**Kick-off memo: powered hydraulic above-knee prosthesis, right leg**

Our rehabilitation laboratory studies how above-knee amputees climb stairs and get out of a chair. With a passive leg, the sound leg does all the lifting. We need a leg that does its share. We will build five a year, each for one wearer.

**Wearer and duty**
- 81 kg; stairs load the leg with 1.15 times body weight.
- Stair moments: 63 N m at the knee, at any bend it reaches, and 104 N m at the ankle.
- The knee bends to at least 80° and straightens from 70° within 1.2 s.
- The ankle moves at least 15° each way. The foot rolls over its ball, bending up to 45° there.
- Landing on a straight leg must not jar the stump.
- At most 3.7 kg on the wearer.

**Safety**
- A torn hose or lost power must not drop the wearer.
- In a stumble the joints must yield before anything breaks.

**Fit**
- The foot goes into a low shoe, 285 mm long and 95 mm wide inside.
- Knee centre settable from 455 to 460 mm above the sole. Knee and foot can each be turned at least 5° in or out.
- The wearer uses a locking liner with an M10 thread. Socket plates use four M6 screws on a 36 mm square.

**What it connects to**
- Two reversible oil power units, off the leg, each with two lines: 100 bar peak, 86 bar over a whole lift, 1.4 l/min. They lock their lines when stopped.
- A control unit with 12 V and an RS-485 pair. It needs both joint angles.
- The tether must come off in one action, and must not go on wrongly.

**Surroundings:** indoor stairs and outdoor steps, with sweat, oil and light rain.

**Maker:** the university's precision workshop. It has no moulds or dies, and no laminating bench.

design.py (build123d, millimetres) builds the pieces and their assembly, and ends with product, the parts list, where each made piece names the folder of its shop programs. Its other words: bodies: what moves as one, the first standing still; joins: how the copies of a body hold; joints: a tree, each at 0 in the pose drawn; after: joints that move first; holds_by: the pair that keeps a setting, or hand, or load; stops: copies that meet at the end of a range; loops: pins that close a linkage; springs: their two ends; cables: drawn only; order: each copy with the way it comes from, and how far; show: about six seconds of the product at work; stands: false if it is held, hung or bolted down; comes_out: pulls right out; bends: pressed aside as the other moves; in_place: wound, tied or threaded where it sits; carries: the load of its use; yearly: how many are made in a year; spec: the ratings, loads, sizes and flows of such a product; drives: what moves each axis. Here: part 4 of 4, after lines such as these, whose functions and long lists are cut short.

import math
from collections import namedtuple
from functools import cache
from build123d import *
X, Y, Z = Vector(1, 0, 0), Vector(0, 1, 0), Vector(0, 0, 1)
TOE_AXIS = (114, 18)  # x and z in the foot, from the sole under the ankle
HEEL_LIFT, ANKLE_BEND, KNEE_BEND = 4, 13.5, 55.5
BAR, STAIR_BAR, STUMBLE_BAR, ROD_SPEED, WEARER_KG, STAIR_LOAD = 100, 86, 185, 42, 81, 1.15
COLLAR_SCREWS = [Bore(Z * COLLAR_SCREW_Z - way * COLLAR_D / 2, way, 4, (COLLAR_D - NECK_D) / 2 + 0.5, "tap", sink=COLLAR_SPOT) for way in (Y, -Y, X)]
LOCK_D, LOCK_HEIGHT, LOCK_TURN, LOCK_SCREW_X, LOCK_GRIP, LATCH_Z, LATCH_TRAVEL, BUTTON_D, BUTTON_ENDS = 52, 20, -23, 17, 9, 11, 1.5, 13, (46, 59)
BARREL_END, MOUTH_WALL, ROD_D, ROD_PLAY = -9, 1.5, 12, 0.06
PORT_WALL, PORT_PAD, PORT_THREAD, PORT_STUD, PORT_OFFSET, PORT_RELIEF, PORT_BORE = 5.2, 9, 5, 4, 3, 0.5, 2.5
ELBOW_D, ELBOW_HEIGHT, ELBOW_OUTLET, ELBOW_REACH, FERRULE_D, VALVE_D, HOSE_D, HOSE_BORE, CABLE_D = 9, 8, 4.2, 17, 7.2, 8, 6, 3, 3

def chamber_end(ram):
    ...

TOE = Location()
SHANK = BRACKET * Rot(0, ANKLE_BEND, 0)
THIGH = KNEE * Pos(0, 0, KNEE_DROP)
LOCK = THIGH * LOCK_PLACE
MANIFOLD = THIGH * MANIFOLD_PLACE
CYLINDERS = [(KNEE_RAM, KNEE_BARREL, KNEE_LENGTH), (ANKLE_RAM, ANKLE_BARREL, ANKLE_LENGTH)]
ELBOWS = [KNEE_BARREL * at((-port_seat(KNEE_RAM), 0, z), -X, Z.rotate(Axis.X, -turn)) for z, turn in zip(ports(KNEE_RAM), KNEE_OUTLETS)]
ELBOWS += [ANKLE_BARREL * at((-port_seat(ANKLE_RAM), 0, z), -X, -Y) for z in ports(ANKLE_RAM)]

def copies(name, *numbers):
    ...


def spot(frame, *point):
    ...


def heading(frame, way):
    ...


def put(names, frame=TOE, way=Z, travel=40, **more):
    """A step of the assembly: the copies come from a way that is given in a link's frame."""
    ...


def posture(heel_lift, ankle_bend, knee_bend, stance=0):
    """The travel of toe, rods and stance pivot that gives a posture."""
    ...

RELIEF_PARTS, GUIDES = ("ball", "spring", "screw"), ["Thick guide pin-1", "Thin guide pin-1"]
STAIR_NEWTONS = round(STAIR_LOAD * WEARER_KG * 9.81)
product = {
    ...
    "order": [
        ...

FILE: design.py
        put(["@shin"], SHANK, Z, 60), put(["Clamp screw-1"], TOE, -Y, 20), *(put([name], SHANK, -bore.way, 20) for name, bore in zip([*copies("Collar screw", 1, 2), "Key screw-1"], COLLAR_SCREWS)),
        {"group": "adapter", "steps": [{"put": ["Socket adapter-1"]}, put(["Clocking dowel-1"], THIGH, -Z, 15), put(["Clocking dowel-2"], THIGH, Z, 15)]}, put(["@adapter"], THIGH, Z, 15),
        {"group": "socket", "steps": [
            {"put": ["Socket-1"]}, put(copies("Anchor insert", 1, 2, 3, 4), THIGH, Z, 320), put(copies("Manifold insert", 1, 2), MANIFOLD, Y, 30),
            put(["Socket anchor-1"], THIGH, Z, 320), put(copies("Anchor screw", 1, 2, 3, 4), THIGH, Z, 320),
            {"group": "manifold", "steps": [{"put": ["Manifold-1"]}, put(copies("Quick coupling", 1, 2, 3, 4), MANIFOLD, Z, 15), put(GUIDES, MANIFOLD, Z, 30), put(["Signal socket-1"], MANIFOLD, Z, 40)]},
            put(["@manifold"], MANIFOLD, Y, 30), put(copies("Manifold screw", 1, 2), MANIFOLD, Y, 30)]},
        put(["@socket"], THIGH, Z, 30), put(["Centre bolt-1"], THIGH, Z, 350), put(copies("Hose end", 1, 2, 3, 4), MANIFOLD, -Z, 15),
        {"put": ["Shuttle lock-1", "Lock button-1"], "path": [heading(LOCK, -15 * Y), heading(LOCK, 300 * Z)]}, put(copies("Lock screw", 1, 2), THIGH, Z, 300),
        {"group": "liner", "steps": [{"put": ["Liner-1"]}, put(["Lock pin-1"], THIGH, -Z, 15)]}, put(["@liner"], THIGH, Z, 300, aside={"Lock button-1": heading(LOCK, -LATCH_TRAVEL * Y)}),
    ],
    "show": [{"move": posture(0, 17, 70, 3), "seconds": 1, "steady": True}, {"move": posture(0, 0, 1), "seconds": 1.5}, {"move": posture(19, -12, 20), "seconds": 1},
             {"move": posture(34, -7, 70), "seconds": 1}, {"move": posture(HEEL_LIFT, ANKLE_BEND, KNEE_BEND), "seconds": 1.5}],
    "carries": [{"on": ["Socket anchor-1"], "newtons": STAIR_NEWTONS}],
    "spec": {"grams": 3700,
             "volts": 12,
             # The wearer's moments on a stair, the ankle's with the load on the toe hinge. They make 77 bar at most.
             # In a stumble the relief valves open; at 300 degrees a second the knee's chamber then has 185 bar.
             "loads": [{"joint": "knee", "newton_metres": 63}, {"joint": "ankle", "newton_metres": round(STAIR_NEWTONS * TOE_AXIS[0] / 1000)}, *({"in": f"{name} barrel-1", "bar": STUMBLE_BAR} for name in ("Knee", "Ankle"))],
             "flows": [{"of": "oil", "bar": BAR, "bore": PORT_BORE, "in": spot(ELBOWS[2 * n + k], ELBOW_REACH - 2, 0, ELBOW_OUTLET), "out": spot(frame, -(ram.bore + ROD_D) / 4, 0, z)}
                       for n, (ram, frame, _) in enumerate(CYLINDERS) for k, z in enumerate((ram.floor + 2, chamber_end(ram) - 1.5))]},
}
